People who fly indoor and small park model aircraft need a rotary position servo of the 2 g class to move one control surface through a pushrod. In a plane this light, every tenth of a gram counts. It will be sold online by a brand whose customers fit it themselves. They choose an output arm to suit their linkage and press it on with a thumb, with nobody at hand to advise. A servo that arrives faulty, or breaks while being fitted, comes back. It flies in dry conditions.

The maker is a moulder of small plastic parts. Its presses have little injection pressure to spare. Its tools hold 0.01 mm on ground round pins and 0.02 mm on other fine shapes.

| Need | Target or limit |
|---|---|
| Volume | 300,000 a year |
| Mass without lead, plug and loose arms | at most 2.4 g |
| Panel cut-out | 16.8 x 8.5 mm |
| Panel screws | two, 1.4 to 1.6 mm, 19.8 mm apart |
| Length on the panel | at most 27 mm |
| Depth below the panel's face | at most 12 mm |
| Height above it, arm and screw fitted | at most 12 mm |
| Travel | 180 degrees |
| Speed at 4.8 V | 750 degrees/s (0.08 s per 60 degrees) against 6.5 mN m |
| Stall torque at 4.8 V, held briefly | 19.6 mN m, or 2.8 N on a pushrod at 7 mm |
| Push on the output when fitting an arm | 30 N |
| Pushrod wire | 0.5 mm |
| Supply | 3.7 to 6 V; at most 1 W at 4.8 V |
| Command | pulses of 0.6 to 2.4 ms, every 20 ms |
| Receiver | three 0.64 mm square pins, 2.54 mm pitch, supply in the middle |
| Lead | at least 100 mm |

## Design

**How much reduction, and how many stages**

I start with the motor, because it is the heaviest thing I buy. A coreless motor of 4 x 8 mm weighs about 0.48 g. On 4.8 V it turns at 60,000 rpm unloaded and gives 0.12 mN m at stall. If the gears pass on 62 per cent, which I still have to prove, the stall torque needs a reduction of 19.6 / (0.12 x 0.62) = 263. The speed against 6.5 mN m allows up to about 365.

I stay near the bottom, at 270:1, because of the 6 V supply. I estimate 48 MPa at the worst tooth root at 4.8 V stall, so 60 MPa on 6 V, against acetal's yield of about 65. A ratio of 300 would bring that to 67.

Three stages would need about 6.5:1 each. With an 8-tooth pinion of module 0.15, that is a 52-tooth wheel 7.8 mm across the pitch circle. A body that passes an 8.5 mm cut-out has about 7 mm between its walls. So I use four stages: 8:45, 10:45 and 11:44 at module 0.15, then 9:24 at module 0.25, where the force is greatest. The largest wheel is 6.93 mm across.

**Fitting it through the cut-out**

The motor could lie along the case. But 8 mm of can, 1 mm of shaft, a 6.4 mm sensor and two 0.6 mm walls make 16.6 mm. That fills the cut-out, and I would still need a right-angle stage with tiny teeth. Upright, the motor takes only 4 mm of length. Below the panel's face the stack is then 0.6 floor, 1.5 for components, 0.6 board, 0.2 gap and 8.0 motor, or 10.9 mm.

Above the motor there is length for two more shafts, about 4.1 mm apart, so the gears zigzag between them. The first and third run on a fixed 0.7 mm hardened pin. The second runs on the output axis, under the output gear. The wheels are 0.7, 0.7, 1.4 and 2.2 mm thick with 0.2 mm between them, so the train ends 5.7 mm above the panel's face.

The case walls are 0.6 mm, eased to about 0.5 mm beside the wheels. Our presses don't fill that in ABS, so the case is PA6. It swells by up to 0.8 per cent in room air, which opens a 4.125 mm centre distance by 0.033 mm. With the bores' play added, the motor's mesh still has a contact ratio just over 1, so it keeps driving. I take 0.015 mm off the wheels' teeth for backlash and shift the small pinions outward to strengthen them.

The wheels are acetal. Brass is six times as dense. About a quarter of a gram of gears would gain some 1.3 g and break the mass limit.

**One shaft that measures and supports**

The loop needs the output's angle. A sensor beside the output would need another 6.4 mm of length. Under the output it uses depth that the motor has already claimed. So a potentiometer sits in a well below the gears, and its 0.8 mm shaft runs up into the output gear. That shaft is also the output's lower support. The upper one is a plain bearing in the top case, 3.12 mm in bore for a 3.1 mm journal.

A pushrod in the 4.4 mm hole pulls with 19.6 / 4.4 = 4.5 N at stall. I estimate 335 MPa of bending in the shaft there, and 420 MPa on 6 V. Brass would yield, so I specify hard drawn stainless, good for 500 MPa or more. The output gear grips it on a round seat 0.9 mm long, which takes the bending. A knurled D end behind that keys the angle.

A thumb on the arm must not crush the sensor's track. The shaft goes right through the sensor and stands 0.03 mm above the well's floor, so the 30 N lands on the case. A keel 2.8 mm deep stiffens the floor. The load then climbs to the ears through the joint between middle and top case.

For end stops, a nib on the output gear meets two ribs in the top case at 100 degrees each side of centre. Track, clock and converter errors add up to 7.7 degrees, so no valid command reaches a stop. The nib stands on teeth that never mesh. The track covers 220 degrees, so the wiper never takes the stop load.

**A case without screws**

A clamshell split along the shafts would put half of every bearing in each moulding. I split the case across them into three. The middle piece carries motor, sensor, pin and gears, the top guides the output, and the bottom covers the board. Four steel screws of 1 x 14 mm would weigh about 0.35 g, which leaves no margin on mass. Instead, four 1 mm dowels on the top case are pressed and glued into the middle one, and a glued tongue closes the bottom. The dowels share about 25 mm² of glued surface. The pair nearer the output takes some 24 of the 30 N, or 1.9 MPa.

The ears are part of the top case, 0.8 mm thick, with 1.7 mm holes 19.8 mm apart. The panel supports them 0.15 mm from the wall, so a push mostly shears them. The one nearer the output takes 22 of the 30 N: 22 / (8.2 x 0.8) = 3.4 MPa.

At 300,000 a year we injection mould the case, the gears and the horns. The case walls have 0.5 degrees of draft. Ground core pins form the running bores, with 0.02 mm of play, and spark-eroded inserts form the teeth. Gate stubs must stay off close-running faces. On the first and third gears they lie in pockets 0.3 mm deep. The second gear is fed through a diaphragm across its bore, which a drill removes. The top case is gated on a pip above the pin's boss, 1.2 mm below the sweeping arm.

**Board, lead and assembly**

The board lies flat under the motor, parts down. It holds a microcontroller, an H-bridge and a 3.3 V regulator, which leaves 0.4 V of headroom on 3.7 V. After half a second of stall, drive falls to a third. In a reversal at full speed the motor's own voltage nearly doubles the current, to 0.4 A on 4.8 V. So while the sensor shows the output still turning the old way, the firmware, which isn't in the model yet, is to divide the reversed drive by 1 plus the speed's share of the unloaded speed. That is half drive at full speed, and full drive at a stand. It doesn't wait for a stand, which an air load can prevent. The sensor's long pins are soldered straight into the board. The motor's leads have a loop, so they can be soldered with the board outside. The three-wire lead is squeezed by 0.15 mm between bottom and middle case, with a dot of glue behind. No cable crosses a moving joint.

The motor, with its pinion on, goes in from below. Sensor, gear pin, three gears, washer and output gear go in from above, then the top case. The board and bottom cover follow. After a test of travel and current, a round label goes over both seams, so nobody opens a returned servo without disturbing it. Single, double and cross horns and their screw are packed loose. There is no repair: a worn servo is replaced.

**Against the brief**

- Mass: 2.1 g by estimate, to be weighed.
- Cut-out: the case passes, at 16.5 x 8.2 mm, or 8.28 over the label, but the lead has no room to pass with it. The lead's top is 3.5 mm up, so even a tilted case spans √(16.5² + 3.5²) = 16.9 mm there, or 16.81 with its rounded edge, against 16.8. The bottom cover needs a bevel at the motor's end. Screws: met, by 1.7 mm holes 19.8 mm apart.
- Length 24.4 mm of 27, depth 10.9 mm of 12, height 10.8 mm of 12 over the horn screw: met.
- Travel: the stops leave 10 degrees spare at each end, but the loop's errors can shift an end by up to 7.7 degrees; to be tested. The controller must store both ends at each servo's test, or some will fall short of 180.
- Speed: at 33,750 rpm the motor still gives 8.8 mN m at the output, against 6.5, if the 62 per cent holds. That and the start from rest are to be tested.
- Stall torque: 0.12 x 270 x 0.62 = 20.1 mN m. That is 2 per cent spare on an assumed efficiency, so to be tested. Under 60.5 per cent, it takes a stronger motor.
- 30 N push: to be tested. The glue is lightly loaded, but its hold on PA6 and the keel's stiffness are unproven. An arm should press on with some 20 N, but tool errors of 0.02 mm can double its 0.02 mm press, so the horns' moulds must be matched to the spline.
- Power: 4.8² / 24 = 0.96 W in the motor and 0.02 W in the board, so 0.98 W at stall. That keeps to 1 W only if no motor is under 23.5 ohm, which its order must specify. A sudden reversal at full speed would draw 4.8 x 0.4 = 1.92 W on full drive. On half drive the motor averages at most 0.96 W over the drive's pulses, or 0.98 W with the board, on the same condition. The power and the delay in a reversal are to be measured before release.
- Supply: to be tested at both ends. On 3.7 V the regulator has 0.4 V, less any sag under load; a stall on 6 V leaves the teeth about 8 per cent.
- Command: rests on the firmware, to be tested. Plug (bought, three ways at 2.54 mm, supply in the middle) and pushrod wire (0.6 mm holes): met. Lead: met, 110 mm against 100.
- Volume: the processes suit it; the fits depend on the precision tools.

Some weak spots stay open. There is no clutch, so a hand that forces the horn strips the teeth, and some returns will come from that. The output needs a slipping link, or the brand must be asked whether it will bear those returns. I expect about 2 degrees of free play at the horn. If the moulds drift, some gear trains will bind or run rough. The lead's grip needs a pull test.

design.py (build123d, millimetres) builds the pieces and their assembly, and ends with product, the parts list, where each made piece names the folder of its shop programs. Its other words: bodies: what moves as one, the first standing still; joins: how the copies of a body hold; joints: a tree, each at 0 in the pose drawn; couples: gears, screws, belts and cables; cables: drawn only; order: each copy with the way it comes from, and how far; show: about six seconds of the product at work; stands: false if it is held, hung or bolted down; mounted: what a wall, door or bench holds; beside: lies by the product; yearly: how many are made in a year; spec: the ratings, loads, sizes and flows of such a product; drives: what moves each axis; tools: tool points with their payload.

FILE: design.py
"""2 g micro RC servo: coreless motor, four moulded spur stages, potentiometer feedback."""
import math

from build123d import *


# ---- Case, outside. x runs toward the cable, the label is on -y. Heights are from the base.
CASE_L, CASE_W, CORNER_R = 16.5, 8.2, 0.6
LOWER_SEAM, UPPER_SEAM, ROOF, TURRET_TOP = 3.5, 10.9, 15.5, 17.8
DRAFT = 0.5
EDGE_R, SEAM_BREAK = 0.15, 0.08
SLOPE_L, SLOPE_H = 2.9, 2.1
BEVEL_L, BEVEL_H = 1.3, 1.2
EAR_SPAN, EAR_T, EAR_ROOT_R = 24.4, 0.8, 0.25
EAR_HOLE_D, EAR_HOLE_PITCH = 1.7, 19.8
EAR_PAD_L, EAR_PAD_W, EAR_PAD_H, EAR_PAD_PITCH = 2.0, 3.0, 0.08, 20.8  # the low pad across each ear's hole
PRY_SLOT_W, PRY_SLOT_H = 4.6, 0.2  # in the lower seam, at the motor's end
BIG_LOBE_D, SMALL_LOBE_D, WAIST_R, TURRET_EDGE_R, TURRET_FOOT_R = 8.0, 5.1, 0.7, 0.25, 0.25
WEB_TOP = 16.5  # the straight web that fills the turret's waist
RING_D, RING_H, RING_BLEND_R = 4.8, 0.2, 0.5
BOSS_D, BOSS_H = 2.0, 0.4
PIP_FOOT_D, PIP_TIP_D, PIP_H, PIP_BLEND_R = 0.9, 0.5, 0.9, 0.4  # the moulding's gate
LABEL_D, LABEL_T, LABEL_X, LABEL_Z = 10.2, 0.08, -0.2, 7.6

# ---- Gear train: teeth of the driving pinion and of the driven wheel, module, pressure angle, profile shift, and both addenda
# Pinions are shifted out and wheels in. Teeth and shaft centres are held to 0.02, in spark-eroded inserts.
# Contact ratios are 1.36, 1.46, 1.44 and 1.28, and stay over 1 when the bores' play and the case's swelling have opened the meshes.
STAGES = [(8, 45, 0.15, 20, 0.75, 0.75, 1.25),
          (10, 45, 0.15, 20, 0.5, 0.95, 1.1),
          (11, 44, 0.15, 25, 0.25, 1.0, 1.1),
          (9, 24, 0.25, 25, 0.3, 0.95, 1.0)]
TIP_CLEARANCE = 0.03
FLANK_SPARE = 0.06  # along the line of action, beyond the first contact
BACKLASH = 0.015  # taken off the wheels' teeth; play and swelling only add to it
CENTRES = [(pinion + wheel) * module / 2 for pinion, wheel, module, *_ in STAGES]
MESH_SIDES = (0, 0, 180, 0)  # the way from each pinion to its wheel
OUTPUT_X = 4.1
PIN_X = OUTPUT_X - CENTRES[3]
MOTOR_X = PIN_X - CENTRES[0]

# ---- Fits
RUN = 0.02  # of the gears' bores and the output's bearing, which ground core pins hold to 0.01
GAP, CLEAR, SLIP, GLUE_GAP, LEAD_IN = 0.1, 0.15, 0.05, 0.02, 0.1
END_PLAY = 0.03  # at each thrust face
MOTOR_PRESS, POT_PRESS, KNURL_PRESS = 0.09, 0.09, 0.06  # on the diameter, over ribs and knurls
PIN_PRESS, DOWEL_PRESS, HORN_PRESS, SEAT_PRESS = 0.02, 0.03, 0.02, 0.04

# ---- Case, inside
# Case and motor pinion are nylon, which fills walls too thin for ABS or acetal
# Sizes are of the dry mouldings. In room air nylon swells by up to 0.8%, which the teeth and the press fits allow for.
WALL, INNER_R = 0.6, 0.25
DECK_UNDER = UPPER_SEAM - WALL
GEAR_ROOM_R = 3.6
DOWEL_D, DOWEL_L, DOWEL_X, DOWEL_Y = 1.0, 2.3, 7.1, 2.95  # four, moulded on the top case
LAP_H, LAP_T, LAP_END_X = 0.6, 0.3, 6.5  # the lower seam's tongue, which stops short of the lead's wall
SLEEVE_L, SLEEVE_BORE, SLEEVE_RIBS, CRUSH_RIB_R, MOTOR_WINDOW_D = 4.2, 4.1, 6, 0.4, 2.6
WELL_RIB_ANGLES, KEEL_H = (-70, 0, 70), 2.8  # crush ribs in the potentiometer's well, and the rib under its floor
PEG, PEG_CHAMFER = 0.8, 0.15
PEG_X, PEG_Y = CASE_L / 2 - WALL - PEG / 2, CASE_W / 2 - WALL - PEG / 2
CEILING = TURRET_TOP - WALL
STOP_ANGLE, STOP_RIB_ARC = 100, 14

# ---- Bought parts
MOTOR_D, MOTOR_L, MOTOR_SHAFT_D, MOTOR_SHAFT_L, MOTOR_KNURL_D, MOTOR_KNURL_TEETH = 4.0, 8.0, 0.5, 1.0, 0.53, 10
MOTOR_WIRE_D, MOTOR_WIRE_PITCH = 0.4, 0.8
MOTOR_SHELL, MOTOR_END, MAGNET_D, MAGNET_L, COIL_D, COIL_T, AIR_GAP = 0.2, 0.6, 2.7, 5.4, 3.4, 0.25, 0.2
MOTOR_Z = UPPER_SEAM
POT_D, POT_H, POT_FLAT = 6.4, 2.4, 2.9
POT_Z = UPPER_SEAM - GAP - POT_H  # the floor of its well
POT_COLLAR_D, POT_SHAFT_D, POT_SHAFT_FLAT, POT_SHAFT_TOP, POT_KNURL_D, POT_KNURL_TEETH = 1.1, 0.8, 0.27, 16.5, 0.78, 12
POT_KEY_L = 0.8  # the knurled, flatted end of the potentiometer's shaft
POT_PIN_D, POT_PIN_L, POT_PIN_PITCH, POT_PIN_Y = 0.4, 6.8, 1.3, -2.2
KNURL_DEPTH, BUSH_PLAY = 0.04, 0.02
PIN_D, PIN_L, PIN_Z = 0.7, 8.0, 9.6
WASHER_D, WASHER_BORE, WASHER_T = 1.6, 0.85, 0.2

# ---- The stack of gears, from the deck up
FACES, WHEEL_GAP = (0.7, 0.7, 1.4, 2.2), 0.2
FIRST_Z, SECOND_Z, THIRD_Z, OUTPUT_Z = (UPPER_SEAM + GAP + sum(FACES[:k]) + k * WHEEL_GAP for k in range(4))
OUTPUT_FACE = FACES[3]
THIRD_TOP = OUTPUT_Z + OUTPUT_FACE + END_PLAY
PINION_Z, PINION_H, PINION_BORE = MOTOR_Z + SLIP, 0.8, MOTOR_KNURL_D - KNURL_PRESS
OUTPUT_HUB_D, OUTPUT_RIM_D, OUTPUT_WEB = 2.3, 4.0, 0.8
HUB_RECESS = 0.25
GATES, GATE_R, GATE_POCKET_D, GATE_POCKET_FLOOR_D, GATE_POCKET_DEPTH = 3, 1.9, 1.2, 0.9, 0.3  # the wheels' pin gates
DIAPHRAGM_T, RELIEF_D, RELIEF_DEPTH = 0.2, 0.9, 0.25  # the second gear's gate across its bore, and the drill that takes it out
WASHER_Z = OUTPUT_Z + HUB_RECESS - END_PLAY - WASHER_T
NIB_INNER_R, NIB_OUTER_R, NIB_ARC, NIB_TOP = 2.3, 3.25, 36, CEILING - GAP

# ---- Spline and horns
SPLINE_D, SPLINE_TOP, SPLINE_EDGE, SPLINE_PLAY = 3.1, 20.3, 0.33, 0.02
SPLINE_TEETH, SPLINE_DEPTH = 28, 0.12
DISH_D, DISH_DEPTH = 2.0, 0.15
PILOT_D, PILOT_DEPTH = 0.95, 3.1  # for the 1.2 tapping screw, which grips two diameters
HORN_HUB_D, HORN_HUB_H, HORN_T, HORN_REACH, HORN_ARM_W = 4.5, 2.8, 0.8, 8.3, 2.6
HORN_HOLE_D, HORN_HOLES, HORN_SCREW_HOLE_D = 0.6, (4.4, 5.7, 7.0), 1.4  # the arms' holes take a 0.5 pushrod
SCREW_D, SCREW_L, SCREW_HEAD_D, SCREW_HEAD_H, SCREW_FLANGE_D, SCREW_FLANGE_T = 1.2, 3.0, 2.3, 0.9, 3.4, 0.3

# ---- Lead and JR plug (2.54 pitch, for 0.64 square pins)
WIRE_D, LEAD_L = 0.8, 110
LEAD_Z = LOWER_SEAM - WIRE_D / 2
NOTCH_W, GRIP_R, GRIP_H = 3 * WIRE_D + CLEAR, 0.25, 0.15
PLUG_L, PLUG_W, PLUG_T, PLUG_PITCH, PLUG_BEVEL = 14.0, 7.9, 2.6, 2.54, 0.6
PLUG_GRIP_L, PLUG_GRIP_STEP, PLUG_NOSE_T, PLUG_MOUTH = 4.2, 0.15, 0.8, 1.0
SOCKET_W, SOCKET_L, SOCKET_SHEET, SOCKET_ROOM = 1.5, 12.0, 0.15, 1.6

# ---- Control board, parts down
BOARD_L, BOARD_W, BOARD_T, BOARD_R, BOARD_HOLE_D = 14.8, 6.6, 0.6, 0.5, 0.7
BOARD_TOP = LEAD_Z - WIRE_D / 2
BOARD_UNDER = BOARD_TOP - BOARD_T
LEAD_PAD_X, LEAD_PAD_PITCH = 6.0, 1.0
MOTOR_HOLES = [(-4.3, 2.3), (-2.9, 2.3)]
SENSOR_HOLES = [(OUTPUT_X + k * POT_PIN_PITCH, POT_PIN_Y) for k in (-1, 0, 1)]

UP = (Align.CENTER, Align.CENTER, Align.MIN)
DOWN = (Align.CENTER, Align.CENTER, Align.MAX)


def polar(radius, degrees):
    return radius * math.cos(math.radians(degrees)), radius * math.sin(math.radians(degrees))


def level(z):
    return Plane.XY.offset(z)


def rim_at(shape, z):
    """The edges that lie flat at height z."""
    return ShapeList(e for e in shape.edges() if abs(e.bounding_box().min.Z - z) < 1e-4 and abs(e.bounding_box().max.Z - z) < 1e-4)


def circle_at(shape, z, x, d):
    """The round edge of diameter d about x, at height z."""
    return ShapeList(e for e in rim_at(shape, z).filter_by(GeomType.CIRCLE) if abs(e.radius - d / 2) < 0.03 and abs(e.arc_center.X - x) < 0.01)


def footprint(inset=0.0):
    with BuildSketch() as plan:
        RectangleRounded(CASE_L - 2 * inset, CASE_W - 2 * inset, max(CORNER_R - inset, INNER_R))
    return plan.sketch


def sector(inner_r, outer_r, start, arc):
    with BuildSketch() as plan:
        with BuildLine():
            inner = CenterArc((0, 0), inner_r, start, arc)
            outer = CenterArc((0, 0), outer_r, start, arc)
            Line(inner @ 0, outer @ 0)
            Line(inner @ 1, outer @ 1)
        make_face()
    return plan.sketch


def flatted(d, flat):
    """A D section, its flat that far from the axis on +x."""
    with BuildSketch() as section:
        Circle(d / 2)
        with Locations((flat + d / 2, 0)):
            Rectangle(d, d, mode=Mode.SUBTRACT)
    return section.sketch


def pot_plan(radial=0.0, flat=0.0):
    """The potentiometer's outline, its flat toward the gear pin, grown on the round and on the flat."""
    return flatted(POT_D + 2 * radial, POT_FLAT + flat).rotate(Axis.Z, 180)


def corner_posts(d):
    """Plan of four posts, d across about the dowels, which run out into the corners of the case."""
    reach = d / 2 + WALL
    with BuildSketch() as plan:
        with GridLocations(2 * DOWEL_X + reach, 2 * DOWEL_Y + reach, 2, 2):
            RectangleRounded(d + reach, d + reach, d / 2)
        add(footprint(WALL / 2), mode=Mode.INTERSECT)
    return plan.sketch


def lap_plan(play=0.0):
    """Plan of the lower seam's tongue; with play, of its rebate."""
    with BuildSketch() as plan:
        add(footprint(WALL - LAP_T - play))
        add(footprint(WALL + play), mode=Mode.SUBTRACT)
        with Locations((LAP_END_X + play + CASE_L / 2, 0)):
            Rectangle(CASE_L, CASE_W, mode=Mode.SUBTRACT)
    return plan.sketch


def turret_plan(inset, waisted):
    """The turret's two lobes: with their waist, or joined by tangents."""
    big, small = BIG_LOBE_D / 2 - inset, SMALL_LOBE_D / 2 - inset
    span, hollow = CENTRES[3], WAIST_R + inset
    if waisted:
        reach_big, reach_small = big + hollow, small + hollow
        big_end = 180 - math.degrees(math.acos((span**2 + reach_big**2 - reach_small**2) / (2 * span * reach_big)))
        small_end = math.degrees(math.acos((span**2 + reach_small**2 - reach_big**2) / (2 * span * reach_small)))
    else:
        big_end = small_end = math.degrees(math.acos((small - big) / span))
    with BuildSketch() as plan:
        with BuildLine():
            right = CenterArc((OUTPUT_X, 0), big, -big_end, 2 * big_end)
            left = CenterArc((PIN_X, 0), small, small_end, 360 - 2 * small_end)
            for one, other in ((right, left), (left, right)):
                if waisted:
                    TangentArc(one @ 1, other @ 0, tangent=one % 1)
                else:
                    Line(one @ 1, other @ 0)
        make_face()
    return plan.sketch


def slant(high, low, inset):
    """The plane through two points (x, z), moved into the case by inset; it faces out."""
    along = Vector(low[0] - high[0], 0, low[1] - high[1]).normalized()
    normal = Vector(along.Z, 0, -along.X)
    return Plane(Vector(high[0], 0, high[1]) - normal * inset, z_dir=normal)


def top_form(inset=0.0):
    """The top case as one solid, without ears; with an inset, the room inside it."""
    with BuildPart() as form:
        extrude(level(UPPER_SEAM) * footprint(inset), ROOF - inset - UPPER_SEAM, taper=DRAFT)
        split(bisect_by=slant((SLOPE_L - CASE_L / 2, ROOF), (-CASE_L / 2, ROOF - SLOPE_H), inset).reverse(), keep=Keep.TOP)
        fillet([e for e in form.edges() if e.bounding_box().min.Z > UPPER_SEAM + EAR_T], EDGE_R)
        foot = ROOF - inset - 2 * EDGE_R
        with BuildPart(mode=Mode.PRIVATE) as lobes:
            extrude(level(foot) * turret_plan(inset, waisted=True), TURRET_TOP - inset - foot)
            fillet(rim_at(lobes.part, TURRET_TOP - inset), EDGE_R if inset else TURRET_EDGE_R)
        add(lobes.part)
        with BuildPart(mode=Mode.PRIVATE) as web:
            extrude(level(foot) * turret_plan(inset, waisted=False), WEB_TOP - inset - foot)
            if not inset:
                fillet(rim_at(web.part, WEB_TOP), TURRET_EDGE_R)
        add(web.part)
    return form.part


def middle_form(inset=0.0):
    """The middle case as one solid; with an inset, the room under its deck."""
    with BuildPart() as form:
        extrude(level(LOWER_SEAM) * footprint(inset), UPPER_SEAM - inset - LOWER_SEAM, taper=DRAFT)
        if inset:
            fillet(rim_at(form.part, UPPER_SEAM - inset), EDGE_R)
    return form.part


def bottom_form(inset=0.0):
    """The bottom cover as one solid; with an inset, the room inside it."""
    with BuildPart() as form:
        extrude(level(LOWER_SEAM) * footprint(inset), LOWER_SEAM - inset, dir=(0, 0, -1), taper=DRAFT)
        split(bisect_by=slant((CASE_L / 2 - BEVEL_L, 0), (CASE_L / 2, BEVEL_H), inset).reverse(), keep=Keep.TOP)
        fillet([e for e in form.edges() if e.bounding_box().max.Z < BOARD_UNDER], EDGE_R)
    return form.part


def make_top_case():
    ear_top = UPPER_SEAM + EAR_T
    bearing_d = SPLINE_D + RUN
    bearing_foot = OUTPUT_Z + OUTPUT_FACE + SLIP
    rib_foot = bearing_foot + SLIP
    seat_foot = THIRD_TOP + END_PLAY
    with BuildPart() as case:
        # Ears: a plate blended into the walls, and trimmed to its half round ends and their rounded edge
        add(top_form())
        with Locations((0, 0, UPPER_SEAM)):
            Box(EAR_SPAN + CASE_W, 2 * CASE_W, EAR_T, align=UP)
        fillet([e for e in rim_at(case.part, ear_top) if abs(e.center().X) < CASE_L / 2 and abs(e.center().Y) < CASE_W / 2], EAR_ROOT_R)
        # The turret's foot, blended into the roof
        with BuildPart(mode=Mode.PRIVATE) as foot:
            extrude(level(ROOF - WALL) * turret_plan(-2 * TURRET_FOOT_R, waisted=False), WALL)
            extrude(level(ROOF) * turret_plan(0, waisted=False), 2 * TURRET_FOOT_R)
            fillet([e for e in rim_at(foot.part, ROOF) if e.distance_to(foot.faces().sort_by(Axis.Z)[-1]) < 2.1 * TURRET_FOOT_R], TURRET_FOOT_R)
            extrude(level(UPPER_SEAM) * footprint(), TURRET_TOP - UPPER_SEAM, taper=DRAFT, mode=Mode.INTERSECT)
        add(foot.part)
        with BuildPart(mode=Mode.PRIVATE) as outline:
            with BuildSketch(level(UPPER_SEAM)):
                SlotOverall(EAR_SPAN, CASE_W)
            extrude(amount=EAR_T, taper=DRAFT)
            fillet(rim_at(outline.part, ear_top), EDGE_R)
            with BuildSketch(level(UPPER_SEAM)):
                SlotOverall(EAR_SPAN - 3 * EDGE_R, CASE_W - 3 * EDGE_R)
            extrude(amount=2 * EAR_T)
            extrude(level(UPPER_SEAM) * footprint(), TURRET_TOP - UPPER_SEAM, taper=DRAFT)
        add(outline.part, mode=Mode.INTERSECT)
        with Locations((0, 0, ear_top)), GridLocations(EAR_PAD_PITCH, 0, 2, 1):
            Box(EAR_PAD_L, EAR_PAD_W, EAR_PAD_H, align=UP)
        with Locations((0, 0, ear_top)), GridLocations(EAR_HOLE_PITCH, 0, 2, 1):
            Cylinder(EAR_HOLE_D / 2, 2 * EAR_T, mode=Mode.SUBTRACT)
        # Ring round the output, and the pin's boss with the gate on it
        with Locations((OUTPUT_X, 0, TURRET_TOP)):
            Cone(RING_D / 2, RING_D / 2 - 2 * RING_H, RING_H, align=UP)
        fillet(circle_at(case.part, TURRET_TOP, OUTPUT_X, RING_D) + rim_at(case.part, TURRET_TOP + RING_H), RING_BLEND_R)
        with Locations((PIN_X, 0, TURRET_TOP)):
            Cylinder(BOSS_D / 2, BOSS_H, align=UP)
        fillet(circle_at(case.part, TURRET_TOP + BOSS_H, PIN_X, BOSS_D), EDGE_R)
        with Locations((PIN_X, 0, TURRET_TOP + BOSS_H)):
            Cone(PIP_FOOT_D / 2, PIP_TIP_D / 2, PIP_H, align=UP)
        fillet(circle_at(case.part, TURRET_TOP + BOSS_H, PIN_X, PIP_FOOT_D), PIP_BLEND_R)
        # Gear room, its walls eased round the wheels, with the output's bearing, the pin's seat and two stop ribs
        with BuildPart(mode=Mode.PRIVATE) as room:
            add(top_form(WALL))
            extrude(level(UPPER_SEAM) * corner_posts(DOWEL_D + GAP), ROOF - UPPER_SEAM, taper=-DRAFT, mode=Mode.SUBTRACT)
        add(room.part, mode=Mode.SUBTRACT)
        for x in (PIN_X, OUTPUT_X):
            with BuildSketch(level(UPPER_SEAM)):
                with Locations((x, 0)):
                    Circle(GEAR_ROOM_R)
            extrude(amount=OUTPUT_Z - UPPER_SEAM, taper=DRAFT, mode=Mode.SUBTRACT)
        with Locations((OUTPUT_X, 0, bearing_foot)):
            Cylinder(bearing_d / 2 + WALL, CEILING - bearing_foot, align=UP)
        with Locations((PIN_X, 0, seat_foot)):
            Cylinder(BOSS_D / 2, CEILING - seat_foot, align=UP)
        with BuildSketch(level(rib_foot)):
            with Locations((OUTPUT_X, 0)):
                for start in (STOP_ANGLE + NIB_ARC / 2, -STOP_ANGLE - NIB_ARC / 2 - STOP_RIB_ARC):
                    add(sector(SPLINE_D / 2 + WALL / 2, BIG_LOBE_D / 2 - WALL / 2, start, STOP_RIB_ARC))
        extrude(amount=CEILING - rib_foot)
        with Locations((OUTPUT_X, 0, bearing_foot)):
            Cylinder(bearing_d / 2, SPLINE_TOP - bearing_foot, align=UP, mode=Mode.SUBTRACT)
        with Locations((PIN_X, 0, seat_foot)):
            Cylinder(PIN_D / 2, PIN_Z + PIN_L + GAP - seat_foot, align=UP, mode=Mode.SUBTRACT)
        chamfer(circle_at(case.part, bearing_foot, OUTPUT_X, bearing_d) + circle_at(case.part, seat_foot, PIN_X, PIN_D), CLEAR)
        # Dowels under the corner posts, which locate and hold the middle case
        with Locations((0, 0, UPPER_SEAM)), GridLocations(2 * DOWEL_X, 2 * DOWEL_Y, 2, 2):
            Cylinder(DOWEL_D / 2, DOWEL_L, align=DOWN)
        chamfer(rim_at(case.part, UPPER_SEAM - DOWEL_L), PEG_CHAMFER)
    return case.part


def make_middle_case():
    sleeve_foot, cap_top, well_under = MOTOR_Z - SLEEVE_L, MOTOR_Z + WALL, POT_Z - WALL
    well_x = OUTPUT_X - POT_FLAT - WALL
    with BuildPart() as case:
        add(middle_form())
        chamfer(rim_at(case.part, UPPER_SEAM), SEAM_BREAK)
        # Everything from here on lies inside
        add(middle_form(WALL), mode=Mode.SUBTRACT)
        extrude(level(LOWER_SEAM) * lap_plan(), LAP_H, dir=(0, 0, -1))
        # Motor sleeve, tied to both side walls; its cap stops the motor, and gives way to the first gear
        with BuildSketch(level(sleeve_foot)):
            with Locations((MOTOR_X, 0)):
                Circle(SLEEVE_BORE / 2 + WALL)
        extrude(amount=cap_top - sleeve_foot, taper=-DRAFT)
        with Locations((PIN_X, 0, UPPER_SEAM)):
            Cylinder(GEAR_ROOM_R, WALL, align=UP, mode=Mode.SUBTRACT)
        with BuildSketch(level(sleeve_foot + WALL)):
            with Locations((MOTOR_X, 0)):
                Rectangle(WALL, CASE_W - WALL)
        extrude(amount=DECK_UNDER - sleeve_foot - WALL, taper=-DRAFT)
        # Walls and floor of the potentiometer's well, and bosses for the dowels; a keel under the floor takes a push on the output
        with BuildSketch(level(well_under)):
            with Locations((well_x, 0)):
                Rectangle(CASE_L, CASE_W, align=(Align.MIN, Align.CENTER))
            chamfer(vertices().group_by(Axis.X)[0], POT_FLAT - WALL)
            add(footprint(WALL / 2), mode=Mode.INTERSECT)
            add(corner_posts(DOWEL_D + 2 * WALL - GAP))
        extrude(amount=DECK_UNDER - well_under, dir=(0, 0, 1), taper=-DRAFT)
        with BuildSketch(level(well_under - KEEL_H)):
            with Locations((well_x + GAP, 0)):
                Rectangle((CASE_L - WALL) / 2 - well_x - GAP, WALL, align=(Align.MIN, Align.CENTER))
        extrude(amount=KEEL_H, taper=-DRAFT)
        # The pin's boss, which carries the first gear
        with Locations((PIN_X, 0, PIN_Z - WALL)):
            Cylinder(BOSS_D / 2, FIRST_Z - END_PLAY - PIN_Z + WALL, align=UP)
        with Locations(((PIN_X + MOTOR_X) / 2, 0, PIN_Z - WALL)):
            Box(CENTRES[0], WALL, DECK_UNDER - PIN_Z + WALL, align=UP)
        # Corner legs, whose pegs lead the bottom cover on and hold the board down; at the motor's end they run into the tongue
        with BuildSketch(mode=Mode.PRIVATE) as legs:
            with GridLocations(2 * PEG_X + WALL / 3, 2 * PEG_Y + WALL / 3, 2, 2):
                RectangleRounded(PEG + WALL / 3, PEG + WALL / 3, INNER_R)
        extrude(level(LOWER_SEAM) * legs.sketch, DECK_UNDER - LOWER_SEAM, taper=-DRAFT)
        with BuildSketch(level(BOARD_TOP)):
            with GridLocations(2 * PEG_X, 2 * PEG_Y, 2, 2):
                RectangleRounded(PEG - 2 * SLIP, PEG - 2 * SLIP, INNER_R)
        extrude(amount=LOWER_SEAM - BOARD_TOP)
        chamfer(rim_at(case.part, BOARD_TOP), PEG_CHAMFER)
        with BuildSketch(level(LOWER_SEAM)):
            add(legs.sketch.faces().group_by(Axis.X)[0])
        extrude(amount=-LAP_H)
        # The motor's seat, between crush ribs
        with BuildSketch(level(sleeve_foot)):
            with Locations((MOTOR_X, 0)):
                Circle(SLEEVE_BORE / 2)
                with PolarLocations((MOTOR_D - MOTOR_PRESS) / 2 + CRUSH_RIB_R, SLEEVE_RIBS, start_angle=90):
                    Circle(CRUSH_RIB_R, mode=Mode.SUBTRACT)
        extrude(amount=SLEEVE_L, mode=Mode.SUBTRACT)
        with Locations((MOTOR_X, 0, sleeve_foot)):
            Cone(SLEEVE_BORE / 2 + 2 * LEAD_IN, SLEEVE_BORE / 2 - 2 * LEAD_IN, WALL, align=UP, mode=Mode.SUBTRACT)
            Cylinder(MOTOR_WINDOW_D / 2, cap_top - sleeve_foot, align=UP, mode=Mode.SUBTRACT)
        # The well, open to the top: crush ribs press the potentiometer against its flat, which clocks it and sets the centres
        with BuildSketch(Plane((OUTPUT_X, 0, POT_Z))):
            add(pot_plan(SLIP))
            with Locations(*[polar((POT_D - POT_PRESS) / 2 + CRUSH_RIB_R, angle) for angle in WELL_RIB_ANGLES]):
                Circle(CRUSH_RIB_R, mode=Mode.SUBTRACT)
        extrude(amount=UPPER_SEAM - POT_Z, mode=Mode.SUBTRACT)
        extrude(Plane((OUTPUT_X, 0, UPPER_SEAM)) * pot_plan(SLIP + LEAD_IN, LEAD_IN), WALL, dir=(0, 0, -1), taper=25, mode=Mode.SUBTRACT)
        with Locations(*[(x, y, POT_Z) for x, y in SENSOR_HOLES]):
            Cone(POT_PIN_D / 2 + GAP, POT_PIN_D / 2 + GAP + LEAD_IN, WALL, align=DOWN, mode=Mode.SUBTRACT)
        # Holes of the gear pin and the dowels
        with Locations((PIN_X, 0, PIN_Z)):
            Cylinder((PIN_D - PIN_PRESS) / 2, PIN_L, align=UP, mode=Mode.SUBTRACT)
        with Locations((0, 0, POT_Z)), GridLocations(2 * DOWEL_X, 2 * DOWEL_Y, 2, 2):
            Cylinder((DOWEL_D - DOWEL_PRESS) / 2, UPPER_SEAM - POT_Z, align=UP, mode=Mode.SUBTRACT)
        mouths = [e for x in (-DOWEL_X, DOWEL_X) for e in circle_at(case.part, UPPER_SEAM, x, DOWEL_D)]
        chamfer(mouths + circle_at(case.part, FIRST_Z - END_PLAY, PIN_X, PIN_D), LEAD_IN)
    return case.part


def make_bottom_cover():
    with BuildPart() as cover:
        add(bottom_form())
        chamfer(rim_at(cover.part, LOWER_SEAM), SEAM_BREAK)
        with BuildPart(mode=Mode.PRIVATE) as room:
            add(bottom_form(WALL))
            # Four ledges lie just under the board's corners
            with BuildSketch():
                with GridLocations(2 * PEG_X + WALL, 2 * PEG_Y + WALL, 2, 2):
                    RectangleRounded(PEG + WALL, PEG + WALL, INNER_R)
            extrude(amount=BOARD_UNDER - CLEAR, mode=Mode.SUBTRACT)
        add(room.part, mode=Mode.SUBTRACT)
        # Rebate for the middle case's tongue
        extrude(level(LOWER_SEAM) * lap_plan(GLUE_GAP), LAP_H + SLIP, dir=(0, 0, -1), mode=Mode.SUBTRACT)
        with Locations((-CASE_L / 2, 0, LOWER_SEAM)):
            Box(2 * WALL, PRY_SLOT_W, PRY_SLOT_H, align=DOWN, mode=Mode.SUBTRACT)
        # Notch for the lead, with a rib that squeezes it against the middle case
        with BuildSketch(Plane.YZ.offset(CASE_L / 2)):
            with Locations((0, LOWER_SEAM)):
                RectangleRounded(NOTCH_W, 2 * WIRE_D, INNER_R)
        extrude(amount=2 * WALL, both=True, mode=Mode.SUBTRACT)
        with Locations(((CASE_L - WALL) / 2, 0, LOWER_SEAM - WIRE_D + GRIP_H - GRIP_R)):
            Cylinder(GRIP_R, NOTCH_W + WALL / 2, rotation=(90, 0, 0))
    return cover.part


def teeth(stage, pinion):
    """Involute outline, with fully rounded roots, of a stage's pinion (a tooth toward its wheel) or wheel (a gap toward its pinion)."""
    pinion_teeth, wheel_teeth, module, pressure_angle, shift, *addenda = STAGES[stage]
    count, shift, backlash = (pinion_teeth, shift, 0) if pinion else (wheel_teeth, -shift, BACKLASH)
    addendum, mate_addendum = addenda if pinion else addenda[::-1]
    pressure = math.radians(pressure_angle)
    pitch_r = module * count / 2
    base_r, tip_r = pitch_r * math.cos(pressure), pitch_r + module * (shift + addendum)
    root_r = pitch_r + module * (shift - mate_addendum) - TIP_CLEARANCE
    mate_r = CENTRES[stage] - pitch_r
    mate_reach = math.sqrt((mate_r + module * (mate_addendum - shift)) ** 2 - (mate_r * math.cos(pressure)) ** 2)
    foot_r = math.hypot(base_r, max(CENTRES[stage] * math.sin(pressure) - mate_reach - FLANK_SPARE, 0))
    thickness = module * (math.pi / 2 + 2 * shift * math.tan(pressure)) - backlash

    def half_angle(r):
        roll = math.acos(min(base_r / r, 1))
        return math.degrees(thickness / (2 * pitch_r) + math.tan(pressure) - pressure - math.tan(roll) + roll)

    step, edges = 360 / count, []
    radii = [foot_r + (tip_r - foot_r) * (k / 5) ** 1.5 for k in range(6)]

    def flank(middle, side):
        return Edge.make_spline([Vector(polar(r, middle + side * half_angle(r))) for r in radii])

    for k in range(count):
        middle = MESH_SIDES[stage] + (step * k if pinion else 180 + step * (k + 0.5))
        front, back, following = flank(middle, -1), flank(middle, 1), flank(middle + step, -1)
        land = Edge.make_three_point_arc(front @ 1, polar(tip_r, middle), back @ 1)
        root = Edge.make_spline([back @ 0, Vector(polar(root_r, middle + step / 2)), following @ 0], tangents=[-(back % 0), following % 0])
        edges += [front, land, back, root]
    with BuildSketch() as outline:
        with BuildLine():
            add(edges)
        make_face()
    return outline.sketch


def serration(d, count, depth):
    """A spline's or knurl's outline: straight teeth with round crests and roots, d over them."""
    step = 360 / count
    with BuildSketch() as outline:
        with BuildLine():
            for k in range(2 * count):
                middle, turning_r = k * step / 2, d / 2 - depth * (k % 2)
                ThreePointArc(polar((d - depth) / 2, middle - step / 4), polar(turning_r, middle), polar((d - depth) / 2, middle + step / 4))
        make_face()
    return outline.sketch


def compound_gear(stage, height, shaft_d, pin_gated=True):
    """The wheel of one stage under the pinion of the next, running on a shaft"""
    with BuildPart() as gear:
        extrude(teeth(stage, pinion=False), FACES[stage], dir=(0, 0, 1))
        extrude(level(FACES[stage]) * teeth(stage + 1, pinion=True), height - FACES[stage], dir=(0, 0, 1))
        Cylinder((shaft_d + RUN) / 2, height, align=UP, mode=Mode.SUBTRACT)
        chamfer(circle_at(gear.part, 0, 0, shaft_d + RUN), LEAD_IN / 2)
        if pin_gated:
            # Pockets that keep the gates' stubs off what runs below
            with PolarLocations(GATE_R, GATES):
                Cone(GATE_POCKET_D / 2, GATE_POCKET_FLOOR_D / 2, GATE_POCKET_DEPTH, align=UP, mode=Mode.SUBTRACT)
        else:
            # Relief that keeps the diaphragm gate's cut edge off the shaft and the thrust face
            with Locations((0, 0, height)):
                Cylinder(RELIEF_D / 2, RELIEF_DEPTH, align=DOWN, mode=Mode.SUBTRACT)
    return gear.part


def make_first_gear():
    return compound_gear(0, THIRD_Z - END_PLAY - FIRST_Z, PIN_D)


def make_second_gear():
    return compound_gear(1, WASHER_Z - END_PLAY - SECOND_Z, POT_SHAFT_D, pin_gated=False)


def make_third_gear():
    return compound_gear(2, THIRD_TOP - THIRD_Z, PIN_D)


def make_motor_pinion():
    with BuildPart() as pinion:
        extrude(teeth(0, pinion=True), PINION_H, dir=(0, 0, 1))
        Cylinder(PINION_BORE / 2, PINION_H, align=UP, mode=Mode.SUBTRACT)
        chamfer(circle_at(pinion.part, 0, 0, PINION_BORE), LEAD_IN / 2)
    return pinion.part


def make_output_gear():
    top = SPLINE_TOP - OUTPUT_Z
    journal_top = TURRET_TOP + RING_H + SLIP - OUTPUT_Z
    seat_d, seat_top = POT_SHAFT_D - SEAT_PRESS, POT_SHAFT_TOP - POT_KEY_L + SLIP - OUTPUT_Z
    with BuildPart() as gear:
        # Wheel, cored from below, with room for the washer; the stop nib stands on the teeth that never come into mesh
        extrude(teeth(3, pinion=False), OUTPUT_FACE, dir=(0, 0, 1))
        with BuildSketch():
            Circle(OUTPUT_RIM_D / 2)
            Circle(OUTPUT_HUB_D / 2, mode=Mode.SUBTRACT)
        extrude(amount=OUTPUT_FACE - OUTPUT_WEB, mode=Mode.SUBTRACT)
        fillet(rim_at(gear.part, OUTPUT_FACE - OUTPUT_WEB), INNER_R)
        Cylinder(OUTPUT_RIM_D / 2, HUB_RECESS, align=UP, mode=Mode.SUBTRACT)
        extrude(sector(NIB_INNER_R, NIB_OUTER_R, -NIB_ARC / 2, NIB_ARC), NIB_TOP - OUTPUT_Z, dir=(0, 0, 1))
        # Journal and spline
        with Locations((0, 0, OUTPUT_FACE)):
            Cylinder(SPLINE_D / 2, journal_top - OUTPUT_FACE, align=UP)
        with BuildPart(mode=Mode.PRIVATE) as spline:
            Cylinder(SPLINE_D / 2 + SPLINE_PLAY, top, align=UP)
            fillet(rim_at(spline.part, top), SPLINE_EDGE)
            extrude(level(journal_top) * serration(SPLINE_D - SPLINE_PLAY, SPLINE_TEETH, SPLINE_DEPTH), top, dir=(0, 0, 1), mode=Mode.INTERSECT)
        add(spline.part)
        with Locations((0, 0, top)):
            Cylinder(PILOT_D / 2, PILOT_DEPTH, align=DOWN, mode=Mode.SUBTRACT)
            Cone(PILOT_D / 2, DISH_D / 2, DISH_DEPTH, align=DOWN, mode=Mode.SUBTRACT)
        # Socket for the potentiometer's shaft: a round seat, which takes the bending, and a D behind it
        Cylinder(seat_d / 2, seat_top, align=UP, mode=Mode.SUBTRACT)
        extrude(flatted(POT_KNURL_D - KNURL_PRESS, POT_SHAFT_FLAT), POT_SHAFT_TOP - OUTPUT_Z, mode=Mode.SUBTRACT)
        with Locations((0, 0, seat_top)):
            Cone(seat_d / 2, POT_SHAFT_FLAT - RUN, CLEAR, align=UP, mode=Mode.SUBTRACT)
        with Locations((0, 0, HUB_RECESS)):
            Cone(POT_SHAFT_D / 2 + LEAD_IN, POT_SHAFT_FLAT - LEAD_IN, 4 * LEAD_IN, align=UP, mode=Mode.SUBTRACT)
    return gear.part


def horn(arms):
    """A horn on its back, the splined socket up; it pushes on with some 20 N, and stays there without its screw."""
    with BuildPart() as piece:
        with BuildSketch():
            Circle(HORN_HUB_D / 2)
            with PolarLocations(HORN_REACH / 2, arms):
                SlotOverall(HORN_REACH, HORN_ARM_W)
            for radius in HORN_HOLES:
                with PolarLocations(radius, arms):
                    Circle(HORN_HOLE_D / 2, mode=Mode.SUBTRACT)
        extrude(amount=HORN_T)
        Cylinder(HORN_HUB_D / 2, HORN_HUB_H, align=UP)
        fillet(rim_at(piece.part, HORN_HUB_H), EDGE_R)
        extrude(level(HORN_T) * serration(SPLINE_D - SPLINE_PLAY - HORN_PRESS, SPLINE_TEETH, SPLINE_DEPTH), HORN_HUB_H, dir=(0, 0, 1), mode=Mode.SUBTRACT)
        with Locations((0, 0, HORN_HUB_H)):
            Cone(SPLINE_D / 2 - 2 * LEAD_IN, SPLINE_D / 2 + LEAD_IN, 3 * LEAD_IN, align=DOWN, mode=Mode.SUBTRACT)
        Cylinder(HORN_SCREW_HOLE_D / 2, HORN_T, align=UP, mode=Mode.SUBTRACT)
        # Recess for the screw's flange
        Cylinder(SCREW_FLANGE_D / 2 + GAP, SCREW_FLANGE_T, align=UP, mode=Mode.SUBTRACT)
    return piece.part


def make_single_horn():
    return horn(1)


def make_double_horn():
    return horn(2)


def make_cross_horn():
    return horn(4)


def make_label():
    with BuildPart() as label:
        Cylinder(LABEL_D / 2, LABEL_T, align=UP)
    return label.part


def make_control_board():
    """The bare board, its parts' side up; it is fitted turned over about x."""
    with BuildPart() as board:
        with BuildSketch():
            RectangleRounded(BOARD_L, BOARD_W, BOARD_R)
            with Locations(*[(x, -y) for x, y in MOTOR_HOLES + SENSOR_HOLES]):
                Circle(BOARD_HOLE_D / 2, mode=Mode.SUBTRACT)
        extrude(amount=BOARD_T)
    return board.part


def make_motor_can():
    """Steel can with the magnet standing inside it, and the brush cap, which two soft leads leave sideways."""
    with BuildPart() as can:
        Cylinder(MOTOR_D / 2, MOTOR_L, align=DOWN)
        fillet(rim_at(can.part, 0), INNER_R)
        with Locations((0, 0, -MOTOR_END)):
            Cylinder(MOTOR_D / 2 - MOTOR_SHELL, MOTOR_L - 2 * MOTOR_END, align=DOWN, mode=Mode.SUBTRACT)
            Cylinder(MAGNET_D / 2, MAGNET_L, align=DOWN)
        Cylinder((MOTOR_SHAFT_D + BUSH_PLAY) / 2, MOTOR_END + MAGNET_L, align=DOWN, mode=Mode.SUBTRACT)
    return can.part


def make_motor_rotor():
    """Shaft with a knurled end, commutator disc and the ironless cup of the winding."""
    disc_top = -MOTOR_END - MAGNET_L - AIR_GAP
    foot = MOTOR_END + END_PLAY - MOTOR_L
    knurl_foot, knurl_top = PINION_Z - MOTOR_Z, MOTOR_SHAFT_L - LEAD_IN
    with BuildPart() as rotor:
        with Locations((0, 0, disc_top)):
            Cylinder(COIL_D / 2, MAGNET_L, align=UP)
            Cylinder(COIL_D / 2 - COIL_T, MAGNET_L, align=UP, mode=Mode.SUBTRACT)
            Cylinder(COIL_D / 2, MOTOR_END, align=DOWN)
        with Locations((0, 0, foot)):
            Cylinder(MOTOR_SHAFT_D / 2, knurl_foot - foot, align=UP)
        extrude(level(knurl_foot) * serration(MOTOR_KNURL_D, MOTOR_KNURL_TEETH, KNURL_DEPTH), knurl_top - knurl_foot, dir=(0, 0, 1))
        with Locations((0, 0, knurl_top)):
            Cone((MOTOR_SHAFT_D - LEAD_IN) / 2, MOTOR_SHAFT_D / 2 - LEAD_IN, LEAD_IN, align=UP)
    return rotor.part


def make_potentiometer_body():
    """Its back lies on z = 0, with three long rigid pins below; the shaft runs right through it."""
    with BuildPart() as body:
        extrude(pot_plan(), POT_H, dir=(0, 0, 1))
        chamfer(rim_at(body.part, 0), 2 * LEAD_IN)
        with Locations((0, POT_PIN_Y, 0)), GridLocations(POT_PIN_PITCH, 0, 3, 1):
            Cylinder(POT_PIN_D / 2, POT_PIN_L, align=DOWN)
        chamfer(rim_at(body.part, -POT_PIN_L), LEAD_IN)
        Cylinder((POT_COLLAR_D + BUSH_PLAY) / 2, POT_H, align=UP, mode=Mode.SUBTRACT)
    return body.part


def make_potentiometer_shaft():
    """Its foot bears on the case's floor, so that a push passes the sensor by."""
    collar_top, journal_top, top = (z - POT_Z for z in (SECOND_Z - END_PLAY, POT_SHAFT_TOP - POT_KEY_L, POT_SHAFT_TOP))
    with BuildPart() as shaft:
        with Locations((0, 0, END_PLAY)):
            Cylinder(POT_COLLAR_D / 2, collar_top - END_PLAY, align=UP)
            Cylinder(POT_SHAFT_D / 2, journal_top - END_PLAY, align=UP)
        extrude(level(journal_top) * serration(POT_KNURL_D, POT_KNURL_TEETH, KNURL_DEPTH), top - LEAD_IN - journal_top, dir=(0, 0, 1))
        with Locations((0, 0, top)):
            Cone((POT_SHAFT_D - LEAD_IN) / 2 - RUN, POT_SHAFT_D / 2 - LEAD_IN, LEAD_IN, align=DOWN)
        with Locations((POT_SHAFT_FLAT, 0, journal_top)):
            Box(POT_SHAFT_D, POT_SHAFT_D, top - journal_top, align=(Align.MIN, Align.CENTER, Align.MIN), mode=Mode.SUBTRACT)
    return shaft.part


def make_gear_pin():
    with BuildPart() as pin:
        Cylinder(PIN_D / 2, PIN_L, align=UP)
        chamfer(pin.edges().filter_by(GeomType.CIRCLE), PIN_D / 10)
    return pin.part


def make_thrust_washer():
    with BuildPart() as washer:
        with BuildSketch():
            Circle(WASHER_D / 2)
            Circle(WASHER_BORE / 2, mode=Mode.SUBTRACT)
        extrude(amount=WASHER_T)
    return washer.part


def make_plug_housing():
    """The wires come in at x = 0, the pins at the far end; two bevelled edges key it."""
    with BuildPart() as plug:
        with Locations((PLUG_L / 2, 0, 0)):
            Box(PLUG_L, PLUG_W, PLUG_T)
        chamfer(plug.edges().filter_by(Axis.X).group_by(Axis.Z)[-1], PLUG_BEVEL)
        with Locations((PLUG_GRIP_L / 2, 0, PLUG_GRIP_STEP)):
            Box(PLUG_GRIP_L, PLUG_W + 2 * PLUG_GRIP_STEP, PLUG_T + 2 * PLUG_GRIP_STEP)
        with BuildSketch(Plane.YZ):
            with GridLocations(PLUG_PITCH, 0, 3, 1):
                Rectangle(SOCKET_ROOM, SOCKET_ROOM)
        extrude(amount=PLUG_L - PLUG_NOSE_T, mode=Mode.SUBTRACT)
        with BuildSketch(Plane.YZ.offset(PLUG_L)):
            with GridLocations(PLUG_PITCH, 0, 3, 1):
                Rectangle(PLUG_MOUTH + PLUG_NOSE_T / 2, PLUG_MOUTH + PLUG_NOSE_T / 2)
        extrude(amount=-PLUG_NOSE_T, taper=15, mode=Mode.SUBTRACT)
    return plug.part


def make_plug_socket():
    """A box contact with its crimp barrel at x = 0."""
    with BuildPart() as socket:
        with BuildSketch(Plane.YZ):
            Circle(WIRE_D / 2 + SOCKET_SHEET)
        extrude(amount=SOCKET_L / 2)
        with BuildSketch(Plane.YZ.offset(SOCKET_L / 2)):
            Rectangle(SOCKET_W, SOCKET_W)
        extrude(amount=SOCKET_L / 2)
        with BuildSketch(Plane.YZ):
            Circle(WIRE_D / 2)
        extrude(amount=SOCKET_L / 3, mode=Mode.SUBTRACT)
        with BuildSketch(Plane.YZ.offset(SOCKET_L)):
            Rectangle(SOCKET_W - 2 * SOCKET_SHEET, SOCKET_W - 2 * SOCKET_SHEET)
        extrude(amount=SOCKET_SHEET - SOCKET_L / 2, mode=Mode.SUBTRACT)
    return socket.part


def make_horn_screw():
    with BuildPart() as screw:
        Cylinder(SCREW_FLANGE_D / 2, SCREW_FLANGE_T, align=UP)
        Cylinder(SCREW_HEAD_D / 2, SCREW_HEAD_H, align=UP)
        fillet(rim_at(screw.part, SCREW_HEAD_H), SCREW_FLANGE_T)
        Cylinder(SCREW_D / 2, SCREW_L, align=DOWN)
        chamfer(rim_at(screw.part, -SCREW_L), 0.4 * SCREW_D)
        with BuildSketch(level(SCREW_HEAD_H)):
            Rectangle(SCREW_D, SCREW_FLANGE_T)
            Rectangle(SCREW_FLANGE_T, SCREW_D)
        extrude(amount=SCREW_FLANGE_T - SCREW_HEAD_H, mode=Mode.SUBTRACT)
    return screw.part


LOOP_STRETCH = 11
LEAD_WAY = [(0.5, 0, LEAD_Z), (2.5, -25, 2.9), (5.5, 0, 1.8), (6, -59, 0.5), (6, 0, 0.4),
            *[(LOOP_STRETCH, 89, z) for z in (0.4, 0.4, 0.9, 1.6, 1.4, 1.4)], (2, 0, 1.4)]
TWIST_L, TWIST_STEPS = 14, 4  # then half a twist, before the wires fan out
FAN_L = LEAD_L - TWIST_L - sum(stretch[0] for stretch in LEAD_WAY)


def lead_stations():
    """Place, heading and height of the ribbon's middle, from the case wall to the plug."""
    x, y, heading = CASE_L / 2, 0.0, 0.0
    stations = [(x, y, LEAD_Z, heading)]
    for length, turn, z in LEAD_WAY + [(TWIST_L + FAN_L, 0, PLUG_T / 2)]:
        chord = length if not turn else 2 * length / math.radians(turn) * math.sin(math.radians(turn / 2))
        dx, dy = polar(chord, heading + turn / 2)
        x, y, heading = x + dx, y + dy, heading + turn
        stations.append((x, y, z, heading))
    return stations


*RIBBON, PLUG_AT = lead_stations()

PLUG_PLACE = Location(PLUG_AT[:3], (0, 0, PLUG_AT[3]))
SOCKET_X = PLUG_L - PLUG_NOSE_T - SOCKET_L

CROSS_HORN_PLACE = Location((46, -19, 0), (0, 0, 45))
DOUBLE_HORN_PLACE = Location((44, 15, 0), (0, 0, 90))
SINGLE_HORN_PLACE = Location((49, -3, 0), (0, 0, 180))
SCREW_PLACE = Location((50, 9, SCREW_HEAD_H), (180, 0, 0))


def lead_core(side, colour):
    """One wire of the ribbon, from its pad on the board to its socket in the plug.
    JR order: with the plug's bevels up and its nose pointing away, ground lies on the left and the signal on the right."""
    def point(x, y, z, heading, ahead, left, up=0):
        (ax, ay), (lx, ly) = polar(ahead, heading), polar(left, heading + 90)
        return ["case", [x + ax + lx, y + ay + ly, z + up], [*polar(1, heading), 0]]

    way = [point(LEAD_PAD_X, 0, LEAD_Z, 0, -WIRE_D / 2, side * LEAD_PAD_PITCH), point(CASE_L / 2 - WALL, 0, LEAD_Z, 0, 0, side * WIRE_D)]
    way += [point(*station, 0, side * WIRE_D) for station in RIBBON]
    way += [point(*RIBBON[-1], TWIST_L * k / TWIST_STEPS, *polar(side * WIRE_D, 180 * k / TWIST_STEPS)) for k in range(1, TWIST_STEPS + 1)]
    way += [point(*PLUG_AT, ahead, -side * PLUG_PITCH) for ahead in (0, SOCKET_X + SOCKET_L / 3)]
    return {"d": WIRE_D, "finish": f"{colour} plastic", "through": way}


# ---- The motor's leads lie in a loop under the sleeve, long enough to be soldered with the board held outside
MOTOR_LOOP_X, MOTOR_LOOP_Z, MOTOR_BEND_R = 0.5, 5.8, 1.6


def motor_lead(k, colour):
    """Out of the brush cap, back through a slanted half circle, and down into its hole in the board."""
    (x, y), shift = MOTOR_HOLES[k], (k - 0.5) * MOTOR_WIRE_PITCH
    foot, top = MOTOR_Z - MOTOR_L + MOTOR_END / 2, MOTOR_LOOP_Z - shift
    across, rise = y - shift, top - foot
    way = [([MOTOR_X + MOTOR_D / 2, shift, foot], [1, 0, 0]),
           ([MOTOR_LOOP_X, shift, foot], [1, 0, 0]),
           ([MOTOR_LOOP_X + math.hypot(across, rise) / 2, shift + across / 2, foot + rise / 2], [0, across, rise]),
           ([MOTOR_LOOP_X, y, top], [-1, 0, 0]),
           ([x + MOTOR_BEND_R, y, top], [-1, 0, 0]),
           ([x, y, top - MOTOR_BEND_R], [0, 0, -1]),
           ([x, y, BOARD_TOP], [0, 0, -1])]
    return {"d": MOTOR_WIRE_D, "finish": f"{colour} plastic", "through": [["case", *station] for station in way]}


if __name__ == "__main__":
    socket = make_plug_socket()
    assembly = Compound(children=[
        Location((0, 0, 0)) * make_middle_case(),  # Middle case-1
        Location((0, 0, 0)) * make_top_case(),  # Top case-1
        Location((0, 0, 0)) * make_bottom_cover(),  # Bottom cover-1
        Location((LABEL_X, -CASE_W / 2, LABEL_Z), (90, 0, 0)) * make_label(),  # Label-1
        Location((MOTOR_X, 0, MOTOR_Z)) * make_motor_can(),  # Motor can-1
        Location((MOTOR_X, 0, MOTOR_Z)) * make_motor_rotor(),  # Motor rotor-1
        Location((MOTOR_X, 0, PINION_Z)) * make_motor_pinion(),  # Motor pinion-1
        Location((PIN_X, 0, PIN_Z)) * make_gear_pin(),  # Gear pin-1
        Location((PIN_X, 0, FIRST_Z)) * make_first_gear(),  # First gear-1
        Location((OUTPUT_X, 0, SECOND_Z)) * make_second_gear(),  # Second gear-1
        Location((PIN_X, 0, THIRD_Z)) * make_third_gear(),  # Third gear-1
        Location((OUTPUT_X, 0, WASHER_Z)) * make_thrust_washer(),  # Thrust washer-1
        Location((OUTPUT_X, 0, OUTPUT_Z)) * make_output_gear(),  # Output gear-1
        Location((OUTPUT_X, 0, POT_Z)) * make_potentiometer_body(),  # Potentiometer body-1
        Location((OUTPUT_X, 0, POT_Z)) * make_potentiometer_shaft(),  # Potentiometer shaft-1
        Location((0, 0, BOARD_TOP), (180, 0, 0)) * make_control_board(),  # Control board-1
        PLUG_PLACE * make_plug_housing(),  # Plug housing-1
        *[PLUG_PLACE * Location((SOCKET_X, side * PLUG_PITCH, 0)) * socket for side in (-1, 0, 1)],  # Plug socket
        CROSS_HORN_PLACE * make_cross_horn(),  # Cross horn-1
        DOUBLE_HORN_PLACE * make_double_horn(),  # Double horn-1
        SINGLE_HORN_PLACE * make_single_horn(),  # Single horn-1
        SCREW_PLACE * make_horn_screw(),  # Horn screw-1
    ])

MOTOR = "coreless motor 4 x 8, knurled shaft 0.5, red and blue leads, 4.8 V, 24 ohm, 60000 rpm, 0.12 mN m at stall"
POTENTIOMETER = "servo potentiometer 6.4 mm, 5k linear, 220 deg, long pins, hard drawn stainless through shaft with knurled D end 0.8"
PLUG = "JR servo plug, 3 ways, 2.54 pitch, 3 A"
SOCKETS = [f"Plug socket-{n}" for n in (1, 2, 3)]
SUPPLIED = ["Single horn-1", "Double horn-1", "Cross horn-1", "Horn screw-1"]
TRAVEL, STALL_TORQUE, STEADY_TORQUE, SPEED, MOTOR_STALL = 180, 0.0196, 0.0065, 750, 0.00012
PUSHROD_AT, PUSHROD_KG = [OUTPUT_X + HORN_HOLES[-1], 0, SPLINE_TOP + HORN_T / 2], 0.28
HORN_FITTING_N = 30  # a thumb on the horn, or a driver on its screw


def moulded(folder, material, finish):
    return {"folder": folder, "material": material, "finish": finish}


def hinge(name, x, z, **more):
    return {"name": name, "type": "hinge", "on": "case", "moves": name, "at": [x, 0, z], "axis": [0, 0, 1], **more}


def mesh(stage, pinion, wheel, between):
    return {"follows": pinion, "drive": wheel, "ratio": -STAGES[stage][1] / STAGES[stage][0], "between": between}


def put(*copies, way=(0, 0, 1), travel=12):
    return {"put": list(copies), "from": list(way), "travel": travel}


product = {
    "name": "2 g micro RC servo",
    "yearly": 300000,
    "pieces": {
        "Top case": moulded("top_case", "PA6", "#26262a plastic"),
        "Middle case": moulded("middle_case", "PA6", "#26262a plastic"),
        "Bottom cover": moulded("bottom_cover", "PA6", "#26262a plastic"),
        "Motor pinion": moulded("motor_pinion", "PA6", "white plastic"),
        "First gear": moulded("first_gear", "acetal (POM)", "white plastic"),
        "Second gear": moulded("second_gear", "acetal (POM)", "white plastic"),
        "Third gear": moulded("third_gear", "acetal (POM)", "white plastic"),
        "Output gear": moulded("output_gear", "acetal (POM)", "white plastic"),
        "Single horn": moulded("single_horn", "acetal (POM)", "white plastic"),
        "Double horn": moulded("double_horn", "acetal (POM)", "white plastic"),
        "Cross horn": moulded("cross_horn", "acetal (POM)", "white plastic"),
        "Label": {"folder": "label", "material": "PET", "finish": "#d2d7de plastic"},
        "Control board": {"folder": "control_board", "material": "FR4", "finish": "green plastic"},
        "Motor can": {"bought": MOTOR, "material": "steel, nickel plated", "finish": "nickel", "grams": 0.38},
        "Motor rotor": {"bought": MOTOR, "material": "copper winding on a steel shaft", "finish": "copper", "grams": 0.1},
        "Potentiometer body": {"bought": POTENTIOMETER, "material": "PBT", "finish": "#2f7d4a plastic", "grams": 0.18},
        "Potentiometer shaft": {"bought": POTENTIOMETER, "material": "stainless steel 303, hard drawn (+C800)", "finish": "steel", "grams": 0.043},
        "Gear pin": {"bought": "ground pin 0.7 x 8, hardened", "material": "hardened stainless steel 420", "finish": "steel", "grams": 0.024},
        "Thrust washer": {"bought": "nylon washer 0.85 x 1.6 x 0.2", "material": "nylon", "finish": "white plastic", "grams": 0.001},
        "Plug housing": {"bought": PLUG, "material": "nylon", "finish": "black plastic", "grams": 0.2},
        "Plug socket": {"bought": PLUG, "material": "phosphor bronze", "finish": "brass", "grams": 0.04},
        "Horn screw": {"bought": "flange head tapping screw 1.2 x 3", "material": "steel", "finish": "nickel", "grams": 0.06,
                       "threads": [{"male": True, "d": SCREW_D, "pitch": -0.4, "from": [0, 0, 0], "to": [0, 0, -SCREW_L]}]},
    },
    "bodies": {
        "case": ["Middle case-1"],
        "output": ["Output gear-1", "Potentiometer shaft-1", "Thrust washer-1"],
        "third gear": ["Third gear-1"],
        "second gear": ["Second gear-1"],
        "first gear": ["First gear-1"],
        "rotor": ["Motor rotor-1", "Motor pinion-1"],
    },
    "joins": [
        ["Top case-1", "Middle case-1", "press"],
        ["Top case-1", "Middle case-1", "glue"],
        ["Bottom cover-1", "Middle case-1", "glue"],
        ["Label-1", "Middle case-1", "glue"],
        ["Label-1", "Top case-1", "glue"],
        ["Label-1", "Bottom cover-1", "glue"],
        ["Motor can-1", "Middle case-1", "press"],  # between crush ribs, at any angle
        ["Motor can-1", "Middle case-1", "glue"],  # a drop between the ribs, against creep
        ["Potentiometer body-1", "Middle case-1", "press"],  # down onto the well's floor
        ["Potentiometer body-1", "Middle case-1", "glue"],
        ["Gear pin-1", "Middle case-1", "press"],  # lightly: it is shut in between two blind holes
        ["Motor pinion-1", "Motor rotor-1", "press"],
        ["Output gear-1", "Potentiometer shaft-1", "press"],
        ["Potentiometer body-1", "Control board-1", "solder"],
    ],
    "joints": [
        hinge("output", OUTPUT_X, TURRET_TOP, range=[-TRAVEL / 2, TRAVEL / 2]),
        hinge("third gear", PIN_X, THIRD_Z),
        hinge("second gear", OUTPUT_X, SECOND_Z),
        hinge("first gear", PIN_X, FIRST_Z),
        hinge("rotor", MOTOR_X, MOTOR_Z),
    ],
    "couples": [
        mesh(3, "third gear", "output", ["Third gear-1", "Output gear-1"]),
        mesh(2, "second gear", "third gear", ["Second gear-1", "Third gear-1"]),
        mesh(1, "first gear", "second gear", ["First gear-1", "Second gear-1"]),
        mesh(0, "rotor", "first gear", ["Motor pinion-1", "First gear-1"]),
    ],
    # The four stages give 270:1 at 62% efficiency: 0.12 mN m at stall become 20, and under the steady load 33750 rpm make 60 degrees in 0.08 s.
    # At stall the teeth's roots bear 48 MPa at most, and 60 on 6 V, under acetal's yield. There is no clutch: a hand that forces the horn strips them.
    # The steady load is a third of the stall torque. U1 times a stall out: after half a second it falls back to a third of full drive.
    # The nib meets its ribs 10 degrees beyond each end of the travel; the errors of track (4.4), trimmed clock (2.4) and converter (0.9) stay within that.
    "drives": [{"joint": "output", "by": ["Motor can-1", "Motor rotor-1"], "rated": STEADY_TORQUE, "peak": STALL_TORQUE, "speed": SPEED, "brake": False}],
    "tools": [{"on": "Output gear-1", "at": PUSHROD_AT, "payload_kg": PUSHROD_KG}],
    # Rails: VIN, 3.7 to 6 V from the receiver by the red and brown wires, 4 mA idle, 35 mA running, 0.2 A at stall on 4.8 V;
    #   +3V3 from the regulator U3, 4 mA, for the controller U1, the bridge's logic and the potentiometer.
    # Motor: H-bridge U2 (1.8 A) on VIN, by the motor's red (OUT1) and blue (OUT2) leads, which are soldered into the board.
    # Potentiometer: +3V3, wiper (to U1's converter) and ground, by its own three pins, which pass the well's floor and are soldered into the board.
    # Command pulse: orange wire, through R1 to U1. There is no brake, fan or stop button: taking VIN away stops it.
    # A dot of glue on the lead behind its notch, the grease on the teeth and U1's firmware are left out
    "cables": [
        lead_core(-1, "#5a3230"), lead_core(0, "#c0222e"), lead_core(1, "#e08a2e"),
        motor_lead(0, "red"), motor_lead(1, "blue"),
    ],
    "order": [
        {"group": "motor", "steps": [{"put": ["Motor can-1", "Motor rotor-1"]}, put("Motor pinion-1", travel=3)]},
        {"put": ["Middle case-1"]},
        put("@motor", way=(0, 0, -1)),
        put("Potentiometer body-1", "Potentiometer shaft-1"),
        put("Gear pin-1"),
        put("First gear-1"),
        put("Second gear-1"),
        put("Third gear-1"),
        put("Thrust washer-1"),
        put("Output gear-1"),  # pressed on with the sensor at mid travel; the well's floor backs the shaft
        put("Top case-1"),
        put("Plug housing-1", *SOCKETS),  # crimped to the lead, which is soldered to the board before that goes in
        put("Control board-1", way=(0, 0, -1), travel=4),  # the motor's leads are soldered to it first; it goes onto the sensor's pins, which are soldered from below
        put("Bottom cover-1", way=(0, 0, -1), travel=5),
        put("Label-1", way=(0, -1, 0), travel=3),
        put(*SUPPLIED),
    ],
    "show": [
        {"move": {"output": 90}, "seconds": 1.2},
        {"move": {"output": -90}, "seconds": 2.0},
        {"move": {"output": 45}, "seconds": 1.2},
        {"move": {"output": -45}, "seconds": 1.0},
        {"move": {"output": 0}, "seconds": 0.6},
    ],
    "beside": SUPPLIED,
    "stands": False,  # in use it is screwed down by its ears
    "mounted": ["Top case-1"],
    "spec": {
        "grams": 2.1,
        "volts": 4.8,
        "watts": 1.0,
        "loads": [{"joint": "output", "newton_metres": STALL_TORQUE},
                  {"on": "Output gear-1", "newtons": 10 * PUSHROD_KG, "way": [0, 1, 0], "at": [OUTPUT_X, 0, SPLINE_TOP]},
                  {"on": "Output gear-1", "newtons": HORN_FITTING_N, "way": [0, 0, -1], "at": [OUTPUT_X, 0, SPLINE_TOP]}],
        "work": [{"drive": "rotor", "by": "motor", "out": "output", "travel": TRAVEL, "newtons": 1000 * STALL_TORQUE, "rated": 1000 * MOTOR_STALL}],
    },
}
